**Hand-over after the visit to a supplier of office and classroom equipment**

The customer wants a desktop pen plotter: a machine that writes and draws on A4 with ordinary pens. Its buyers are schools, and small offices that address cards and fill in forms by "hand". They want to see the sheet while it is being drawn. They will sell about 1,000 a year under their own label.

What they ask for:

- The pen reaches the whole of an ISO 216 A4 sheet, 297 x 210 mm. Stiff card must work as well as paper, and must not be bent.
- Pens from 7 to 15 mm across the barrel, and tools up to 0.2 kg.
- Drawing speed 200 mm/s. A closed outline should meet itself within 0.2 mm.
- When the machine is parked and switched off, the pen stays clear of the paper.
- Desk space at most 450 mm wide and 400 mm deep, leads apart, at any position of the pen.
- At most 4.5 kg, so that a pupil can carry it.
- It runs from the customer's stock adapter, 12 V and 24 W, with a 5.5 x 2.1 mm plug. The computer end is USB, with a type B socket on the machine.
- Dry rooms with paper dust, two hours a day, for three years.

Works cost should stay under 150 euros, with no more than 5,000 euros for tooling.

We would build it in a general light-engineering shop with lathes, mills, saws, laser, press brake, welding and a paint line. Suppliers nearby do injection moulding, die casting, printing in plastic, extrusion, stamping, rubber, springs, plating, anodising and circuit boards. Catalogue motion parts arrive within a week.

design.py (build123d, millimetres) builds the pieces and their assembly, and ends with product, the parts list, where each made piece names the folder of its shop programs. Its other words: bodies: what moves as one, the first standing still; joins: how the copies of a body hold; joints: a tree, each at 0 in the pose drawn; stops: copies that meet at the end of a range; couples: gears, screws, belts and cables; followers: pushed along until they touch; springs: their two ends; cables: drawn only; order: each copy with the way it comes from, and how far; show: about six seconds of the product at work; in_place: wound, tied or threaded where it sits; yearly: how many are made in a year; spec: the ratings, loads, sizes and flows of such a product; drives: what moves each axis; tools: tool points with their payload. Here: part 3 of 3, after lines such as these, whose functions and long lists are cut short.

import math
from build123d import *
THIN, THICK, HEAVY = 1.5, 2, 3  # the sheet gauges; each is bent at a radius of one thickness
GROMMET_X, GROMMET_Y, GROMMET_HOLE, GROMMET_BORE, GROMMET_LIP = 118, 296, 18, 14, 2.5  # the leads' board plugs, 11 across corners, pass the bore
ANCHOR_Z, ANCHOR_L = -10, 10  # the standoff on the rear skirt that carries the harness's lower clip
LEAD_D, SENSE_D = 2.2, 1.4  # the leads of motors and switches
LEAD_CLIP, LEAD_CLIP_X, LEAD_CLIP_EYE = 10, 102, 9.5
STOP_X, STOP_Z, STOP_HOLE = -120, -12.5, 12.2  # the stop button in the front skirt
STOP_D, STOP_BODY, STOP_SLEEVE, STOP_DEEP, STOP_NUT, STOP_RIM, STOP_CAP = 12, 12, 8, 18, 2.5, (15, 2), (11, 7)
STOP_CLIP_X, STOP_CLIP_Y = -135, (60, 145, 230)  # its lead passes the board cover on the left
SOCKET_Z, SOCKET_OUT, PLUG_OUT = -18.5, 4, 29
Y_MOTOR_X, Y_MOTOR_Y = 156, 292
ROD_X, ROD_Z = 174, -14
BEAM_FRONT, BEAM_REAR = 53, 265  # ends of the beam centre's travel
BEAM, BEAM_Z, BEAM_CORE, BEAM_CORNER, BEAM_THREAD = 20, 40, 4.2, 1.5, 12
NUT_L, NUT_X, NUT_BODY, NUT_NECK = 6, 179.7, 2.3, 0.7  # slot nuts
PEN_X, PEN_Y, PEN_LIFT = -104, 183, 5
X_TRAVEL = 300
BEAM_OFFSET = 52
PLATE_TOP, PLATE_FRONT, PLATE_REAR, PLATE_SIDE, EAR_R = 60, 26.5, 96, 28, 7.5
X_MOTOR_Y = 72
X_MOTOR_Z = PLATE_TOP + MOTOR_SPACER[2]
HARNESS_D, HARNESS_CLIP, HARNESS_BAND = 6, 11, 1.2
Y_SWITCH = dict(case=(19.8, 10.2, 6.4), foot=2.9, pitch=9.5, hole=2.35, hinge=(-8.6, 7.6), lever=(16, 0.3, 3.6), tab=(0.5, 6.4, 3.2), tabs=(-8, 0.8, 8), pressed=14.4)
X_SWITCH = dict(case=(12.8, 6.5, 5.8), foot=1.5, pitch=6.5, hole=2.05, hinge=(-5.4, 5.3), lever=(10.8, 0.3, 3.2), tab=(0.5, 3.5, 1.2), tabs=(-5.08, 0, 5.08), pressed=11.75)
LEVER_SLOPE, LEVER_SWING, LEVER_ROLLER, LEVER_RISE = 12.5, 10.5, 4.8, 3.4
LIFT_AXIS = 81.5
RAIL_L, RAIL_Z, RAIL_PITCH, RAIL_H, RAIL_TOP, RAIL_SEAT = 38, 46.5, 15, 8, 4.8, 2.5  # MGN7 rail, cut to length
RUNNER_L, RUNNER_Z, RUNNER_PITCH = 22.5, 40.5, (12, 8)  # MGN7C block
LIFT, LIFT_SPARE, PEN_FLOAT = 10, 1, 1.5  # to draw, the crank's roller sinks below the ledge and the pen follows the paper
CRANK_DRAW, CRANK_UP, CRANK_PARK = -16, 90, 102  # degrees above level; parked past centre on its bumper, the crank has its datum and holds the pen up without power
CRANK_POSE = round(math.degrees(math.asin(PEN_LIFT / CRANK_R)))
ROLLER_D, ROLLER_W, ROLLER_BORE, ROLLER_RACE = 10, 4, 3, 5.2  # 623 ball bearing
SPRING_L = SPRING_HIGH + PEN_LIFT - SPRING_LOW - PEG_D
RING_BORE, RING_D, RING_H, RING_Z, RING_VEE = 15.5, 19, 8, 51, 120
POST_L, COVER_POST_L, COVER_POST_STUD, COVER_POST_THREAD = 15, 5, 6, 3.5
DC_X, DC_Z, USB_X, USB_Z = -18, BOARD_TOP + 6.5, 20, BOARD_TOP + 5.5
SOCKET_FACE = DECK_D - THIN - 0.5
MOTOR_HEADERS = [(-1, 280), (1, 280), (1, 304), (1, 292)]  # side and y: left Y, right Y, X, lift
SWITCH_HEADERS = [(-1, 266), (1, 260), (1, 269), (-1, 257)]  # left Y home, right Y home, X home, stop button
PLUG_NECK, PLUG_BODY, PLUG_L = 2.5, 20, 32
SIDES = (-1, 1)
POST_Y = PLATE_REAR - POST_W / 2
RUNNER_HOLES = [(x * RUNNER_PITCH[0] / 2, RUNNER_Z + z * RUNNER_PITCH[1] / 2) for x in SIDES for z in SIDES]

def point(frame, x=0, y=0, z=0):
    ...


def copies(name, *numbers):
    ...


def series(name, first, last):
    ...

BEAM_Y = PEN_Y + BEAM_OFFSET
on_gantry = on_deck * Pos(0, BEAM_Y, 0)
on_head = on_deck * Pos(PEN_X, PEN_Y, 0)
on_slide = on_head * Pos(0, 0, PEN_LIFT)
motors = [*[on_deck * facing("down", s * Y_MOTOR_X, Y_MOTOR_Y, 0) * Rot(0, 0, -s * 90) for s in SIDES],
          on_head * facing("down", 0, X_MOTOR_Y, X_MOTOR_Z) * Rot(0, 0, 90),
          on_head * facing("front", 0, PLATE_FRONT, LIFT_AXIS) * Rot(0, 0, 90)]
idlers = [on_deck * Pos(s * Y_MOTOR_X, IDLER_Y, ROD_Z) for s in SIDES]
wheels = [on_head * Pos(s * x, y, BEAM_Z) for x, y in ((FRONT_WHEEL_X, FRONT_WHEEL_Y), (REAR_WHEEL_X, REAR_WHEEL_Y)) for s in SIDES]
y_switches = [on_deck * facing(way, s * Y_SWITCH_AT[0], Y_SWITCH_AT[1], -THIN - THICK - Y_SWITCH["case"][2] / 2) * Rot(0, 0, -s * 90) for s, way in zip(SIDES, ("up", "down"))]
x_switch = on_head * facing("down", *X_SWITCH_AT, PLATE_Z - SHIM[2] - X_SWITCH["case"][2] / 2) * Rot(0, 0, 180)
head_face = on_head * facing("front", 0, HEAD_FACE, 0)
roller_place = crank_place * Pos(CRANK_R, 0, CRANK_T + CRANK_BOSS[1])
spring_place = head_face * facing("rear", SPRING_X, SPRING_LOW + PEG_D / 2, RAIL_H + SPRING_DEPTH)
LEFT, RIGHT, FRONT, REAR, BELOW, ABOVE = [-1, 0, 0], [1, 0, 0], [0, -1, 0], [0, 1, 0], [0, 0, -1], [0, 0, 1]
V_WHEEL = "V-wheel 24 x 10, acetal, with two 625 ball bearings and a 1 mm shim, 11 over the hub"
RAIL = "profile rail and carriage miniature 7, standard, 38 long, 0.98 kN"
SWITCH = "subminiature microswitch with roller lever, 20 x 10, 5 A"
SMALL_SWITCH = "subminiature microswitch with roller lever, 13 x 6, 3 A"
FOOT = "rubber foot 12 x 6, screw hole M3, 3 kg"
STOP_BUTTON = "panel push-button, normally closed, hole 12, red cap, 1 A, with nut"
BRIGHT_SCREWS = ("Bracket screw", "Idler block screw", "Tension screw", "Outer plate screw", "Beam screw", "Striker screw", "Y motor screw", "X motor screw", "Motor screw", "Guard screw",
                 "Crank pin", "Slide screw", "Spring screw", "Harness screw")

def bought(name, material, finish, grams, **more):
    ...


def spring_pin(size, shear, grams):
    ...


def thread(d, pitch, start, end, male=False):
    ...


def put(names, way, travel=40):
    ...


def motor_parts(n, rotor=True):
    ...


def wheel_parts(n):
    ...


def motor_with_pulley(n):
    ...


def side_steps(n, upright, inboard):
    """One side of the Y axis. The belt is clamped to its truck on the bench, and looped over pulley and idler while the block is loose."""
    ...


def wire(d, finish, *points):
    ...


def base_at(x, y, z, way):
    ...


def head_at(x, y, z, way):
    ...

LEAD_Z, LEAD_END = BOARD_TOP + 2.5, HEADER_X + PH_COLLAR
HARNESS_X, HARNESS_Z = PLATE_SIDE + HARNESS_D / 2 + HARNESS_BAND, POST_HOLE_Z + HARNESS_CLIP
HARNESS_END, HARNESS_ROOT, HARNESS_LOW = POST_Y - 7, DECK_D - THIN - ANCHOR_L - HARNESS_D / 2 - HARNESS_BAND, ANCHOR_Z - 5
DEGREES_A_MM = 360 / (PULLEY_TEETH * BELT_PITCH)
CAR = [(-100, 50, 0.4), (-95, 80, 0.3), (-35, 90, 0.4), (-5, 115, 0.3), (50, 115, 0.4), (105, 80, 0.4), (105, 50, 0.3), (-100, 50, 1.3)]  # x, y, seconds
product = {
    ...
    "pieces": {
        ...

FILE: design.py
        "Ball bush": bought("linear ball bush 8 x 15 x 45, long, 431 N", "bearing steel", "ground steel", 31),
        "Circlip": bought("shaft circlip DIN 471 15 x 1, groove 14.3 x 1.1", "spring steel", "blackened steel", 0.72, flexible=True),
        "Beam pin": spring_pin("2 x 10", 2.82, 0.15),
        "Guard pin": spring_pin("2 x 10", 2.82, 0.15),
        "V wheel": bought(V_WHEEL, "acetal (POM)", "black plastic", 3),
        "Wheel outer races": bought(V_WHEEL, "bearing steel", "ground steel", 7.5),
        "Wheel inner races": bought(V_WHEEL, "bearing steel", "ground steel", 2.6),
        "Lift rail": bought(RAIL, "bearing steel", "ground steel", 9),
        "Lift block": bought(RAIL, "bearing steel", "ground steel", 10, threads=[thread(2, 0.4, [x, z - RUNNER_Z, RAIL_H], [x, z - RUNNER_Z, RAIL_H - 2.5]) for x, z in RUNNER_HOLES]),
        "Home switch": bought(SWITCH, "pbt", "black plastic", 1.58),
        "Switch lever": bought(SWITCH, "stainless steel 301", "stainless steel", 0.25),
        "Switch screw": bought("wafer-head machine screw M2 x 8, head 4 x 0.5, cross recess, steel", "steel", "blackened steel", 0.22, threads=[thread(2, 0.4, [0, 0, 0], [0, 0, -8], True)]),
        "X home switch": bought(SMALL_SWITCH, "pbt", "black plastic", 0.55),
        "X switch lever": bought(SMALL_SWITCH, "stainless steel 301", "stainless steel", 0.2),
        "Motor spacer": bought("aluminium round spacer M3 x 3, plain, outside 6", "aluminium", "aluminium", 0.16),
        "Stop button": bought(STOP_BUTTON, "pbt", "#c4161c plastic", 4, threads=[thread(STOP_D, 1, [0, 0, 0], [0, 0, -STOP_BODY], True)]),
        "Stop nut": bought(STOP_BUTTON, "steel", "zinc steel", 1.1, threads=[thread(STOP_D, 1, [0, 0, STOP_NUT], [0, 0, 0])]),
        "Foot": bought(FOOT, "rubber", "black rubber", 0.54),
        "Foot washer": bought(FOOT, "zinc steel", "zinc steel", 0.37),
        "Grommet": bought("push-in rubber grommet with tapered lip, hole 18, bore 14, 1.5 mm panel", "rubber", "black rubber", 1.1, flexible=True),
        "Lead clip": bought("self-adhesive nylon stand-off wire clip 10 x 10, for leads of 2.2 to 2.8", "pa66", "black plastic", 0.27),
        "Harness clip": bought("nylon P-clip 6 mm, 10 wide, M4, black", "pa6", "black plastic", 0.65),
        "Slot nut": bought("low sliding T-nut 9.6 x 6 x 3 for V-slot profile, M4, steel", "mild steel", "zinc steel", 0.9, threads=[thread(4, 0.7, [0, 0, NUT_NECK], [0, 0, -NUT_BODY])]),
        "Board standoff": bought("hexagon standoff M3 x 15, female-female, 5.5 across flats, brass", "brass", "brass", 2.64, threads=[thread(3, 0.5, [0, 0, z], [0, 0, POST_L / 2]) for z in (0, POST_L)]),
        "Cover standoff": bought("male-female hexagon standoff M3 x 5 + 6, 5.5 across flats, brass", "brass", "brass", 1.23,
                                 threads=[thread(3, 0.5, [0, 0, -0.75], [0, 0, -COVER_POST_STUD], True), thread(3, 0.5, [0, 0, COVER_POST_L], [0, 0, COVER_POST_L - COVER_POST_THREAD])]),
        "Anchor standoff": bought("hexagon standoff M4 x 10, female-female, 7 across flats, brass", "brass", "brass", 2.78, threads=[thread(4, 0.7, [0, 0, z], [0, 0, ANCHOR_L / 2]) for z in (0, ANCHOR_L)]),
        "DC socket": bought("DC barrel socket 5.5 x 2.1 for boards, 3 A", "pbt", "black plastic", 1.5),
        "DC plug": bought("DC plug 5.5 x 2.1 on the lead of a 12 V 2 A adapter", "PVC", "black plastic", 4),
        "USB socket": bought("USB-B socket for boards", "plated steel", "zinc steel", 3.5),
        "USB plug": bought("USB-B plug, moulded on a 4 mm cable", "PVC", "grey plastic", 7),
        "Power switch": bought("slide switch for boards, angled, 12 V 3 A", "pbt", "black plastic", 1.5),
        "Pause button": bought("tact switch 6 x 6, angled, 8.3 mm stem", "pbt", "black plastic", 0.5),
        "Motor socket": bought("JST PH socket, 4 ways, side entry, 2 A", "pa6", "white plastic", 0.3),
        "Motor lead plug": bought("JST PH plug, 4 ways, 2 A", "pa6", "white plastic", 0.3),
        "Switch socket": bought("JST PH socket, 2 ways, side entry, 2 A", "pa6", "white plastic", 0.2),
        "Switch lead plug": bought("JST PH plug, 2 ways, 2 A", "pa6", "white plastic", 0.2),
        "Pen": bought("gel pen 10 x 141", "PP", "#f1eee2 plastic", 10),

        "Washer": {"bought": "ISO7089 M5", "finish": "blackened steel"},
        "Harness washer": {"bought": "ISO7089 M4", "finish": "blackened steel"},
        "Striker washer": {"bought": "ISO7089 M4", "finish": "blackened steel"},
        "Lock nut": {"bought": "ISO7040 M5"},
        "Finger nut": {"bought": "ISO4032 M4"},
        "Crank roller": {"bought": "BEARING 623"},
        "Roller race": {"bought": "BEARING 623"},
        "Crank bumper": {"bought": "FOOT 6x2"},
        "Cover nut": {"bought": "CLINCH M3"},
        "Guard nut": {"bought": "CLINCH M3"},
        "Harness nut": {"bought": "CLINCH M4"},
        # Medium thread lock goes on every set screw, on the crank pin, and on the screws of idlers, motors, trucks, beam, switches, foot brackets and pen lift.
        **{name: {"bought": size, "finish": "stainless steel" if name in BRIGHT_SCREWS else "blackened steel"} for size, names in {
            "ISO7380 M3x4": ["Outer plate screw", "Inner plate screw", "Cover floor screw"],
            "ISO7380 M3x5": ["Bracket screw", "Y motor screw", "Cover screw"],
            "ISO7380 M3x6": ["Motor screw", "Foot screw", "Belt clamp screw", "Truck screw", "Board screw"],
            "ISO7380 M3x8": ["X motor screw", "Crank pin"],
            "ISO7380 M3x12": ["Tension screw"],
            "ISO7380 M3x14": ["Guard screw", "Idler screw"],
            "ISO7380 M4x6": ["Anchor screw"],
            "ISO7380 M4x8": ["Idler block screw", "Rod screw", "Harness screw"],
            "ISO7380 M4x10": ["Striker screw"],
            "ISO7380 M5x12": ["Beam screw"],
            "ISO7380 M5x35": ["Front wheel bolt", "Rear wheel bolt"],
            "ISO4762 M2x5": ["Rail screw"],
            "ISO4762 M2x6": ["Slide screw"],
            "ISO4762 M2x8": ["Pen clamp screw"],
            "ISO4762 M2x10": ["Spring screw", "X switch screw"],
            "ISO4026 M3x4": ["Crank set screw"],
            "ISO4026 M3x5": ["Pulley set screw"],
            "ISO4026 M4x3": ["Belt set screw"],
            "ISO4026 M4x5": ["Backstop screw"],
            "ISO4026 M4x16": ["Stop finger"]}.items() for name in names},
    },
    "bodies": {
        "base": ["Deck-1"],
        "gantry": ["Beam-1", "Left upright-1", "Right upright-1", "X belt-1", "Striker washer-1", "Home striker-1", "Striker screw-1", "Backstop screw-1",
                   *[f"{name}-{n}" for name in ("Truck", "Ball bush", "Belt clamp", "Beam screw", "Beam pin", "Beam buffer", "Belt pad", "Belt set screw") for n in (1, 2)],
                   *[f"{name}-{n}" for name in ("Slot nut", "Circlip", "Belt clamp screw", "Truck screw") for n in (1, 2, 3, 4)]],
        "carriage": ["Carriage plate-1", "X belt bight-1", "Head plate-1", "Lift guard-1", "Lift rail-1", "Guard pin-1", "Crank bumper-1", "Pen spring-1", "Spring screw-1", "X home switch-1", "Switch shim-1",
                     "Stop finger-1", "Finger nut-1", *motor_parts(3, False), *motor_parts(4, False), *[f"Harness {part}-1" for part in ("clip", "nut", "washer", "screw")],
                     *[f"{name}-{n}" for name in ("Eccentric spacer", "Washer", "Front wheel bolt", "Wheel standoff", "Rear wheel bolt", "Rail screw", "X switch screw") for n in (1, 2)],
                     *[f"{name}-{n}" for name in ("Motor screw", "X motor screw", "Motor spacer", "Guard screw", "Guard nut", "Wheel inner races", "Lock nut") for n in (1, 2, 3, 4)]],
        "pen slide": ["Pen slide-1", "Lift block-1", "Pen clamp-1", "Thumb screw-1", "Pen-1", "Spring screw-2", *series("Slide screw", 1, 4), *series("Pen clamp screw", 1, 2)],
        **{name: [f"Motor rotor-{n}", f"Pulley-{n}", *series("Pulley set screw", 2 * n - 1, 2 * n)] for n, name in enumerate(("left rotor", "right rotor", "x rotor"), 1)},
        "crank": ["Motor rotor-4", "Crank-1", "Crank pin-1", "Roller race-1", "Crank set screw-1"],
        "roller": ["Crank roller-1"],
        **{f"idler {n}": [f"Idler-{n}"] for n in (1, 2)},
        **{f"wheel {n}": wheel_parts(n)[:2] for n in (1, 2, 3, 4)},
        "y switch": ["Switch lever-1"],
        "right y switch": ["Switch lever-2"],
        "x switch": ["X switch lever-1"],
    },

    "joins": [
        *[[part, "Deck-1", "glue"] for part in ("Bed-1", *series("Lead clip", 1, 5))], ["Crank bumper-1", "Lift guard-1", "glue"],  # all by acrylic adhesive tape
        *[[buffer, "Beam-1", "glue"] for buffer in series("Beam buffer", 1, 2)],
        *[[f"Grommet-{n}", "Deck-1", "snap"] for n in (1, 2)],
        *[[f"Circlip-{n + k}", f"Ball bush-{n}", "snap"] for n in (1, 2) for k in (0, 2)],
        *[[f"Rod buffer-{n + k}", f"Guide rod-{n}", "press"] for n in (1, 2) for k in (0, 2)],
        *[[part, "Carriage plate-1", "press"] for part in (*series("Guard nut", 1, 4), "Harness nut-1")],
        *[[nut, "Board cover-1", "press"] for nut in series("Cover nut", 1, 2)],
        ["Guard pin-1", "Lift guard-1", "press"], *[[pin, "Beam-1", "press"] for pin in series("Beam pin", 1, 2)],
        *[[part, "Controller board-1", "solder"] for part in ("DC socket-1", "USB socket-1", "Power switch-1", "Pause button-1", *series("Motor socket", 1, 4), *series("Switch socket", 1, 4))],
        ["DC plug-1", "DC socket-1", "press"], ["USB plug-1", "USB socket-1", "press"],  # all plugs are held by sprung contacts and pull out by hand
        *[[f"Motor lead plug-{n}", f"Motor socket-{n}", "press"] for n in (1, 2, 3, 4)],
        *[[f"Switch lead plug-{n}", f"Switch socket-{n}", "press"] for n in (1, 2, 3, 4)],
    ],
    "joints": [
        {"name": "y", "type": "slide", "on": "base", "moves": "gantry", "at": point(on_gantry, ROD_X, 0, ROD_Z), "axis": REAR, "range": [BEAM_FRONT - BEAM_Y, BEAM_REAR - BEAM_Y]},
        {"name": "x", "type": "slide", "on": "gantry", "moves": "carriage", "at": point(on_head, 0, BEAM_OFFSET, BEAM_Z), "axis": RIGHT, "range": [-X_TRAVEL / 2 - PEN_X, X_TRAVEL / 2 - PEN_X]},
        {"name": "z", "type": "slide", "on": "carriage", "moves": "pen slide", "at": point(head_face, 0, RAIL_Z, 3), "axis": ABOVE, "range": [-PEN_LIFT, LIFT + LIFT_SPARE - PEN_LIFT]},
        *[{"name": name, "type": "hinge", "on": on, "moves": name, "at": point(m), "axis": ABOVE} for name, on, m in zip(("left rotor", "right rotor", "x rotor"), ("base", "base", "carriage"), motors)],
        {"name": "crank", "type": "hinge", "on": "carriage", "moves": "crank", "at": point(motors[3]), "axis": FRONT, "range": [CRANK_DRAW - CRANK_POSE, CRANK_PARK - CRANK_POSE]},
        {"name": "roller", "type": "hinge", "on": "crank", "moves": "roller", "at": point(roller_place, 0, 0, ROLLER_W / 2), "axis": FRONT},
        *[{"name": f"idler {n}", "type": "hinge", "on": "base", "moves": f"idler {n}", "at": point(i), "axis": ABOVE} for n, i in enumerate(idlers, 1)],
        *[{"name": f"wheel {n}", "type": "hinge", "on": "carriage", "moves": f"wheel {n}", "at": point(w), "axis": ABOVE} for n, w in enumerate(wheels, 1)],
        *[{"name": name, "type": "hinge", "on": "base", "moves": name, "at": point(place, *Y_SWITCH["hinge"]), "axis": axis, "range": [0, LEVER_SWING]}
          for name, place, axis in zip(("y switch", "right y switch"), y_switches, (BELOW, ABOVE))],
        {"name": "x switch", "type": "hinge", "on": "carriage", "moves": "x switch", "at": point(x_switch, *X_SWITCH["hinge"]), "axis": ABOVE, "range": [0, LEVER_SWING]},
    ],
    "stops": [
        {"joint": "y", "at": BEAM_FRONT - BEAM_Y, "between": ["Ball bush-2", "Rod buffer-2"]},
        {"joint": "y", "at": BEAM_REAR - BEAM_Y, "between": ["Ball bush-2", "Rod buffer-4"]},
        {"joint": "x", "at": -X_TRAVEL / 2 - PEN_X, "between": ["Stop finger-1", "Beam buffer-1"]},
        {"joint": "x", "at": X_TRAVEL / 2 - PEN_X, "between": ["Stop finger-1", "Beam buffer-2"]},
        {"joint": "crank", "at": CRANK_PARK - CRANK_POSE, "between": ["Crank-1", "Crank bumper-1"]},
        {"joint": "z", "at": LIFT + LIFT_SPARE - PEN_LIFT, "between": ["Lift block-1", "Lift guard-1"]},
        {"joint": "z", "at": -PEN_LIFT, "between": ["Pen-1", "Bed-1"]},
    ],
    # A pulley of 20 teeth moves its 2 mm belt, and what is clamped to it, by 40 mm a turn.
    "couples": [
        *[{"follows": name, "drive": "y", "ratio": s * DEGREES_A_MM, "between": [f"Pulley-{n}", f"Belt clamp-{n}"], "belt": f"Y belt-{n}"} for n, name, s in zip((1, 2), ("left rotor", "right rotor"), SIDES)],
        *[{"follows": f"idler {n}", "drive": name, "between": [f"Idler-{n}", f"Pulley-{n}"], "belt": f"Y belt-{n}"} for n, name in enumerate(("left rotor", "right rotor"), 1)],
        {"follows": "x rotor", "drive": "x", "ratio": DEGREES_A_MM, "between": ["Pulley-3", "X belt-1"], "belt": "X belt bight-1"},
        *[{"follows": f"wheel {n}", "drive": "x", "between": [f"V wheel-{n}", "Beam-1"], "friction": True} for n in (1, 2, 3, 4)],
    ],
    "followers": [
        {"joint": "z", "between": ["Pen slide-1", "Crank roller-1"], "toward": -1},
        {"joint": "y switch", "between": ["Switch lever-1", "Truck-1"], "toward": -1},
        {"joint": "right y switch", "between": ["Switch lever-2", "Truck-2"], "toward": -1},
        {"joint": "x switch", "between": ["X switch lever-1", "Home striker-1"], "toward": -1},
    ],
    "springs": [{"copy": "Pen spring-1", "from": ["carriage", point(spring_place)], "to": ["pen slide", point(spring_place, 0, 0, SPRING_L)]}],
    # Each motor holds 0.13 N m and is rated at half of that: 20 N and 10 N on a pulley.
    "drives": [
        {"joint": "y", "by": ["Motor stator-1", "Motor rotor-1"], "rated": 10, "peak": 20, "speed": 200},
        {"joint": "y", "by": ["Motor stator-2", "Motor rotor-2"], "rated": 10, "peak": 20, "speed": 200},
        {"joint": "x", "by": ["Motor stator-3", "Motor rotor-3"], "rated": 10, "peak": 20, "speed": 200},
        {"joint": "crank", "by": ["Motor stator-4", "Motor rotor-4"], "rated": 0.065, "peak": 0.13, "speed": 360},
    ],
    "tools": [{"on": "Pen clamp-1", "at": point(on_slide, 0, 0, RING_Z), "payload_kg": 0.2}],
    # Rails: 12 V, 2 A from the outside adapter, by J1, fuse F1, transistor Q1 and the power switch SW1, which cuts all four drives;
    #        5 V, 0.1 A from regulator U1 for the controller U2, the USB bridge U3 (J2) and the drivers' logic.
    # Left Y motor: driver A1, socket J3, lead through the left grommet. Right Y motor: A2, J4, lead through the right grommet.
    # X motor: A3, J5, and lift motor: A4, J6, both by the carriage harness. The drivers chop at 1 A a phase at most.
    # Left and right Y home switches: J7 and J10, leads under the deck. X home switch: J8, by the harness. Pause button SW2: on the board.
    # Stop button SW3: J9, lead under the deck. Transistor Q2 feeds all four drives; a pulse at switch-on starts it, and it holds itself on through SW3,
    #        so that a press or a broken lead cuts the drives until SW1 is switched off and on.
    # Homing parks the crank on its bumper, which lifts the pen; then each Y motor runs to its own switch, which squares the gantry; X comes last.
    "cables": [
        wire(3.2, "black rubber", base_at(DC_X, SOCKET_FACE + PLUG_L, DC_Z, REAR), base_at(-23, 389, -8, [0, 1, 0.1]), base_at(-20, 430, -2, [0.2, 1, 0.1]), base_at(-14, 450, 0, [0.3, 1, 0])),
        wire(3.6, "black rubber", base_at(USB_X, SOCKET_FACE + PLUG_L, USB_Z, REAR), base_at(29, 389, -4, [0.15, 1, 0.3]), base_at(31, 421, 12, [0, 1, 0.7]),
             base_at(18, 439, 24, [-1, 0.2, 0]), base_at(-7, 449, 4, [-1, 0.8, -0.9])),
        *[wire(LEAD_D, "#7a2f55 plastic", base_at(s * (Y_MOTOR_X - PLUG_OUT), Y_MOTOR_Y, -SOCKET_Z, [-s, 0, 0]), base_at(s * GROMMET_X, Y_MOTOR_Y, 9, BELOW), base_at(s * GROMMET_X, Y_MOTOR_Y, -1, BELOW),
               *[base_at(s * (LEAD_CLIP_X - k * LEAD_CLIP / 2), Y_MOTOR_Y, -THIN - LEAD_CLIP_EYE, [-s, 0, 0]) for k in SIDES], base_at(s * LEAD_END, y, LEAD_Z, [-s, 0, 0])) for s, y in MOTOR_HEADERS[:2]],
        *[wire(d, colour, base_at(GROMMET_X + dx, HARNESS_ROOT + dy, HARNESS_LOW, BELOW), base_at(GROMMET_X + dx - 7, HARNESS_ROOT + dy, HARNESS_LOW - 6.8, LEFT), base_at(LEAD_END, y, LEAD_Z, LEFT))
          for d, colour, dx, dy, (_, y) in zip((LEAD_D, LEAD_D, SENSE_D), ("#34449a plastic", "#a8324a plastic", "black plastic"), (0, -1, 1), (1.7, -0.5, -1.9), (*MOTOR_HEADERS[2:], SWITCH_HEADERS[2]))],
        wire(HARNESS_D, "black rubber", base_at(GROMMET_X, HARNESS_ROOT, HARNESS_LOW, ABOVE), base_at(GROMMET_X, HARNESS_ROOT, 8, ABOVE), base_at(88, 339, 34, [-1, 0.9, 0.15]), base_at(17, 393, 43, [-1, 0.65, 0.4]),
             head_at(64, 218, 75, [-1, -0.8, 0.6]), head_at(HARNESS_X, POST_Y + 8, HARNESS_Z, FRONT), head_at(HARNESS_X, HARNESS_END, HARNESS_Z, FRONT)),
        wire(LEAD_D, "#34449a plastic", head_at(HARNESS_X + 1, HARNESS_END, HARNESS_Z - 1, FRONT), head_at(42, 72, 92, [1, -0.3, 0]), head_at(48, 71, 87, BELOW),
             head_at(40, X_MOTOR_Y, X_MOTOR_Z - SOCKET_Z, LEFT), head_at(PLUG_OUT, X_MOTOR_Y, X_MOTOR_Z - SOCKET_Z, LEFT)),
        wire(LEAD_D, "#a8324a plastic", head_at(HARNESS_X - 1, HARNESS_END, HARNESS_Z + 1, FRONT), head_at(36, 64, 87, [0.6, -1, -0.2]), head_at(41, 53, 83, FRONT), head_at(PLUG_OUT, PLATE_FRONT - SOCKET_Z, LIFT_AXIS, LEFT)),
        wire(SENSE_D, "#5d3f86 plastic", head_at(HARNESS_X - 1, HARNESS_END, HARNESS_Z - 1.5, FRONT), head_at(36, 62, 78, [0.3, -1, -0.8]), head_at(43, 48, 62, BELOW), head_at(34, 45, 55, LEFT),
             head_at(22, 43, 55, [-1, -0.5, 0]), ("carriage", point(x_switch, X_SWITCH["tabs"][0] - 0.25, -X_SWITCH["foot"] - 2), LEFT)),
        *[wire(SENSE_D, "black plastic", ("base", point(place, Y_SWITCH["tabs"][1], -Y_SWITCH["foot"] - Y_SWITCH["tab"][1]), [-s, 0, 0]), base_at(s * LEAD_END, y, LEAD_Z, [-s, 0, 0]))
          for place, (s, y) in zip(y_switches, SWITCH_HEADERS)],
        wire(LEAD_D, "black plastic", base_at(STOP_X, STOP_DEEP, STOP_Z, REAR), *[base_at(STOP_CLIP_X, y + k * LEAD_CLIP / 2, -THIN - LEAD_CLIP_EYE, REAR) for y in STOP_CLIP_Y for k in SIDES],
             base_at(STOP_CLIP_X + 11, SWITCH_HEADERS[3][1], LEAD_Z, RIGHT), base_at(-LEAD_END, SWITCH_HEADERS[3][1], LEAD_Z, RIGHT)),
    ],
    "order": [
        {"put": ["Deck-1"]},
        put("Stop button-1", FRONT), put("Stop nut-1", REAR),
        put(series("Grommet", 1, 2), ABOVE), put(series("Lead clip", 1, 5), BELOW),
        *side_steps(1, "Left upright-1", RIGHT), *side_steps(2, "Right upright-1", LEFT),
        put(series("Foot bracket", 1, 4), BELOW), put(copies("Bracket screw", 1, 3), LEFT), put(copies("Bracket screw", 2, 4), RIGHT),
        *[put([f"Foot-{n}", f"Foot washer-{n}"], BELOW) for n in (1, 2, 3, 4)], put(series("Foot screw", 1, 4), BELOW),
        motor_with_pulley(3),
        {"group": "guard", "steps": [{"put": ["Lift guard-1"]}, {"put": ["Crank bumper-1"], "path": [[3, 0, 0], [0, -20, 0]]}, put("Spring screw-1", FRONT)]},
        {"group": "head", "steps": [
            {"put": ["Head plate-1"]}, put(motor_parts(4), REAR), put(series("Motor screw", 1, 4), FRONT), put("Crank-1", FRONT), put("Crank set screw-1", point(Rot(0, -CRANK_POSE, 0), -1)),
            put("Lift rail-1", FRONT), put(series("Rail screw", 1, 2), FRONT),
            put("Lift block-1", BELOW, 60)]},  # the block stays on its rail and is pushed clear of each screw in turn
        {"group": "slide", "steps": [{"put": ["Pen slide-1"]}, put("Pen clamp-1", FRONT), put(series("Pen clamp screw", 1, 2), REAR), put("Spring screw-2", LEFT)]},
        {"group": "carriage", "steps": [
            {"put": ["Carriage plate-1"]}, put(series("Guard nut", 1, 4), REAR, 80), put("Harness nut-1", LEFT, 80), put("Stop finger-1", ABOVE), put("Finger nut-1", BELOW),
            put("Switch shim-1", BELOW), put(["X home switch-1", "X switch lever-1"], BELOW), put(series("X switch screw", 1, 2), BELOW),
            put([*series("Eccentric spacer", 1, 2), *series("Wheel standoff", 1, 2)], BELOW), put(series("Washer", 1, 2), ABOVE),
            put([*series("Front wheel bolt", 1, 2), *series("Rear wheel bolt", 1, 2)], ABOVE, 60), *[put(wheel_parts(n), BELOW) for n in (1, 2, 3, 4)], put(series("Lock nut", 1, 4), BELOW),
            put(series("Motor spacer", 1, 4), ABOVE), put("@motor 3", ABOVE, 60), put(series("X motor screw", 1, 4), BELOW),
            put("@head", FRONT, 60), put("@guard", FRONT), put("Guard pin-1", FRONT), put(series("Guard screw", 1, 4), FRONT), put(["Crank roller-1", "Roller race-1"], FRONT), put("Crank pin-1", FRONT),
            put("@slide", FRONT), put(series("Slide screw", 1, 4), FRONT), put("Pen spring-1", LEFT), put("Harness clip-1", RIGHT), put("Harness washer-1", RIGHT), put("Harness screw-1", RIGHT)]},
        {"group": "beam", "steps": [{"put": ["Beam-1"]}, put("@carriage", LEFT, 140), put(series("Beam buffer", 1, 2), ABOVE), put(copies("Slot nut", 1, 3), LEFT), put(copies("Slot nut", 2, 4), RIGHT),
                                    put("Striker washer-1", ABOVE), put("Home striker-1", ABOVE), put("Striker screw-1", ABOVE), put("Backstop screw-1", ABOVE)]},
        put("@beam", ABOVE, 60), put("Beam pin-1", LEFT), put("Beam pin-2", RIGHT), put("Beam screw-1", LEFT), put("Beam screw-2", RIGHT),
        put("Belt pad-1", LEFT), put("Belt pad-2", RIGHT), {"put": ["X belt-1", "X belt bight-1"], "in_place": "threaded"}, put(series("Belt set screw", 1, 2), REAR),
        # The leads go down through the grommets one at a time, the small board plug first; then the harness takes its lower clip.
        {"group": "anchor", "steps": [{"put": ["Anchor standoff-1"]}, put("Harness clip-2", FRONT), put("Harness washer-2", FRONT), put("Harness screw-2", FRONT)]},
        put("@anchor", BELOW), put("Anchor screw-1", REAR),
        {"group": "controller", "steps": [
            {"put": ["Controller board-1"]}, put(["DC socket-1", "USB socket-1", "Power switch-1", "Pause button-1", *series("Motor socket", 1, 4), *series("Switch socket", 1, 4)], ABOVE),
            put(series("Board standoff", 1, 4), ABOVE), put([*series("Board screw", 5, 6), *series("Cover standoff", 1, 2)], BELOW)]},
        {"put": ["@controller"], "path": [[0, -8, 0], [0, 0, -40]]}, put(series("Board screw", 1, 4), ABOVE),
        *[{"put": plugs, "path": [[8 * s, 0, 0], [0, 0, -30]]} for s, plugs in zip(SIDES, (["Motor lead plug-1", "Switch lead plug-1", "Switch lead plug-4"], [*series("Motor lead plug", 2, 4), *series("Switch lead plug", 2, 3)]))],
        {"group": "cover", "steps": [{"put": ["Board cover-1"]}, put(series("Cover nut", 1, 2), FRONT)]},
        put("@cover", BELOW), put(series("Cover screw", 1, 2), REAR), put(series("Cover floor screw", 1, 2), BELOW),
        put(["DC plug-1", "USB plug-1"], REAR),
        put("Bed-1", FRONT, 230),  # it is rolled down on its tape
        put("Pen-1", ABOVE, 120), put("Thumb screw-1", FRONT),
    ],
    "show": [{"move": {"x": x - PEN_X, "y": y - PEN_Y, "crank": angle - CRANK_POSE}, "seconds": seconds} for x, y, angle, seconds in (
        (*CAR[0][:2], CRANK_UP, 0.9), *[(x, y, CRANK_DRAW, seconds) for x, y, seconds in CAR], (*CAR[-1][:2], CRANK_UP, 0.4), (PEN_X, PEN_Y, CRANK_POSE, 0.9))],
    "spec": {"grams": 3700, "volts": 12, "watts": 24, "mates": [[plate, "NEMA 17"] for plate in ("Deck-1", "Carriage plate-1", "Head plate-1")]},
}
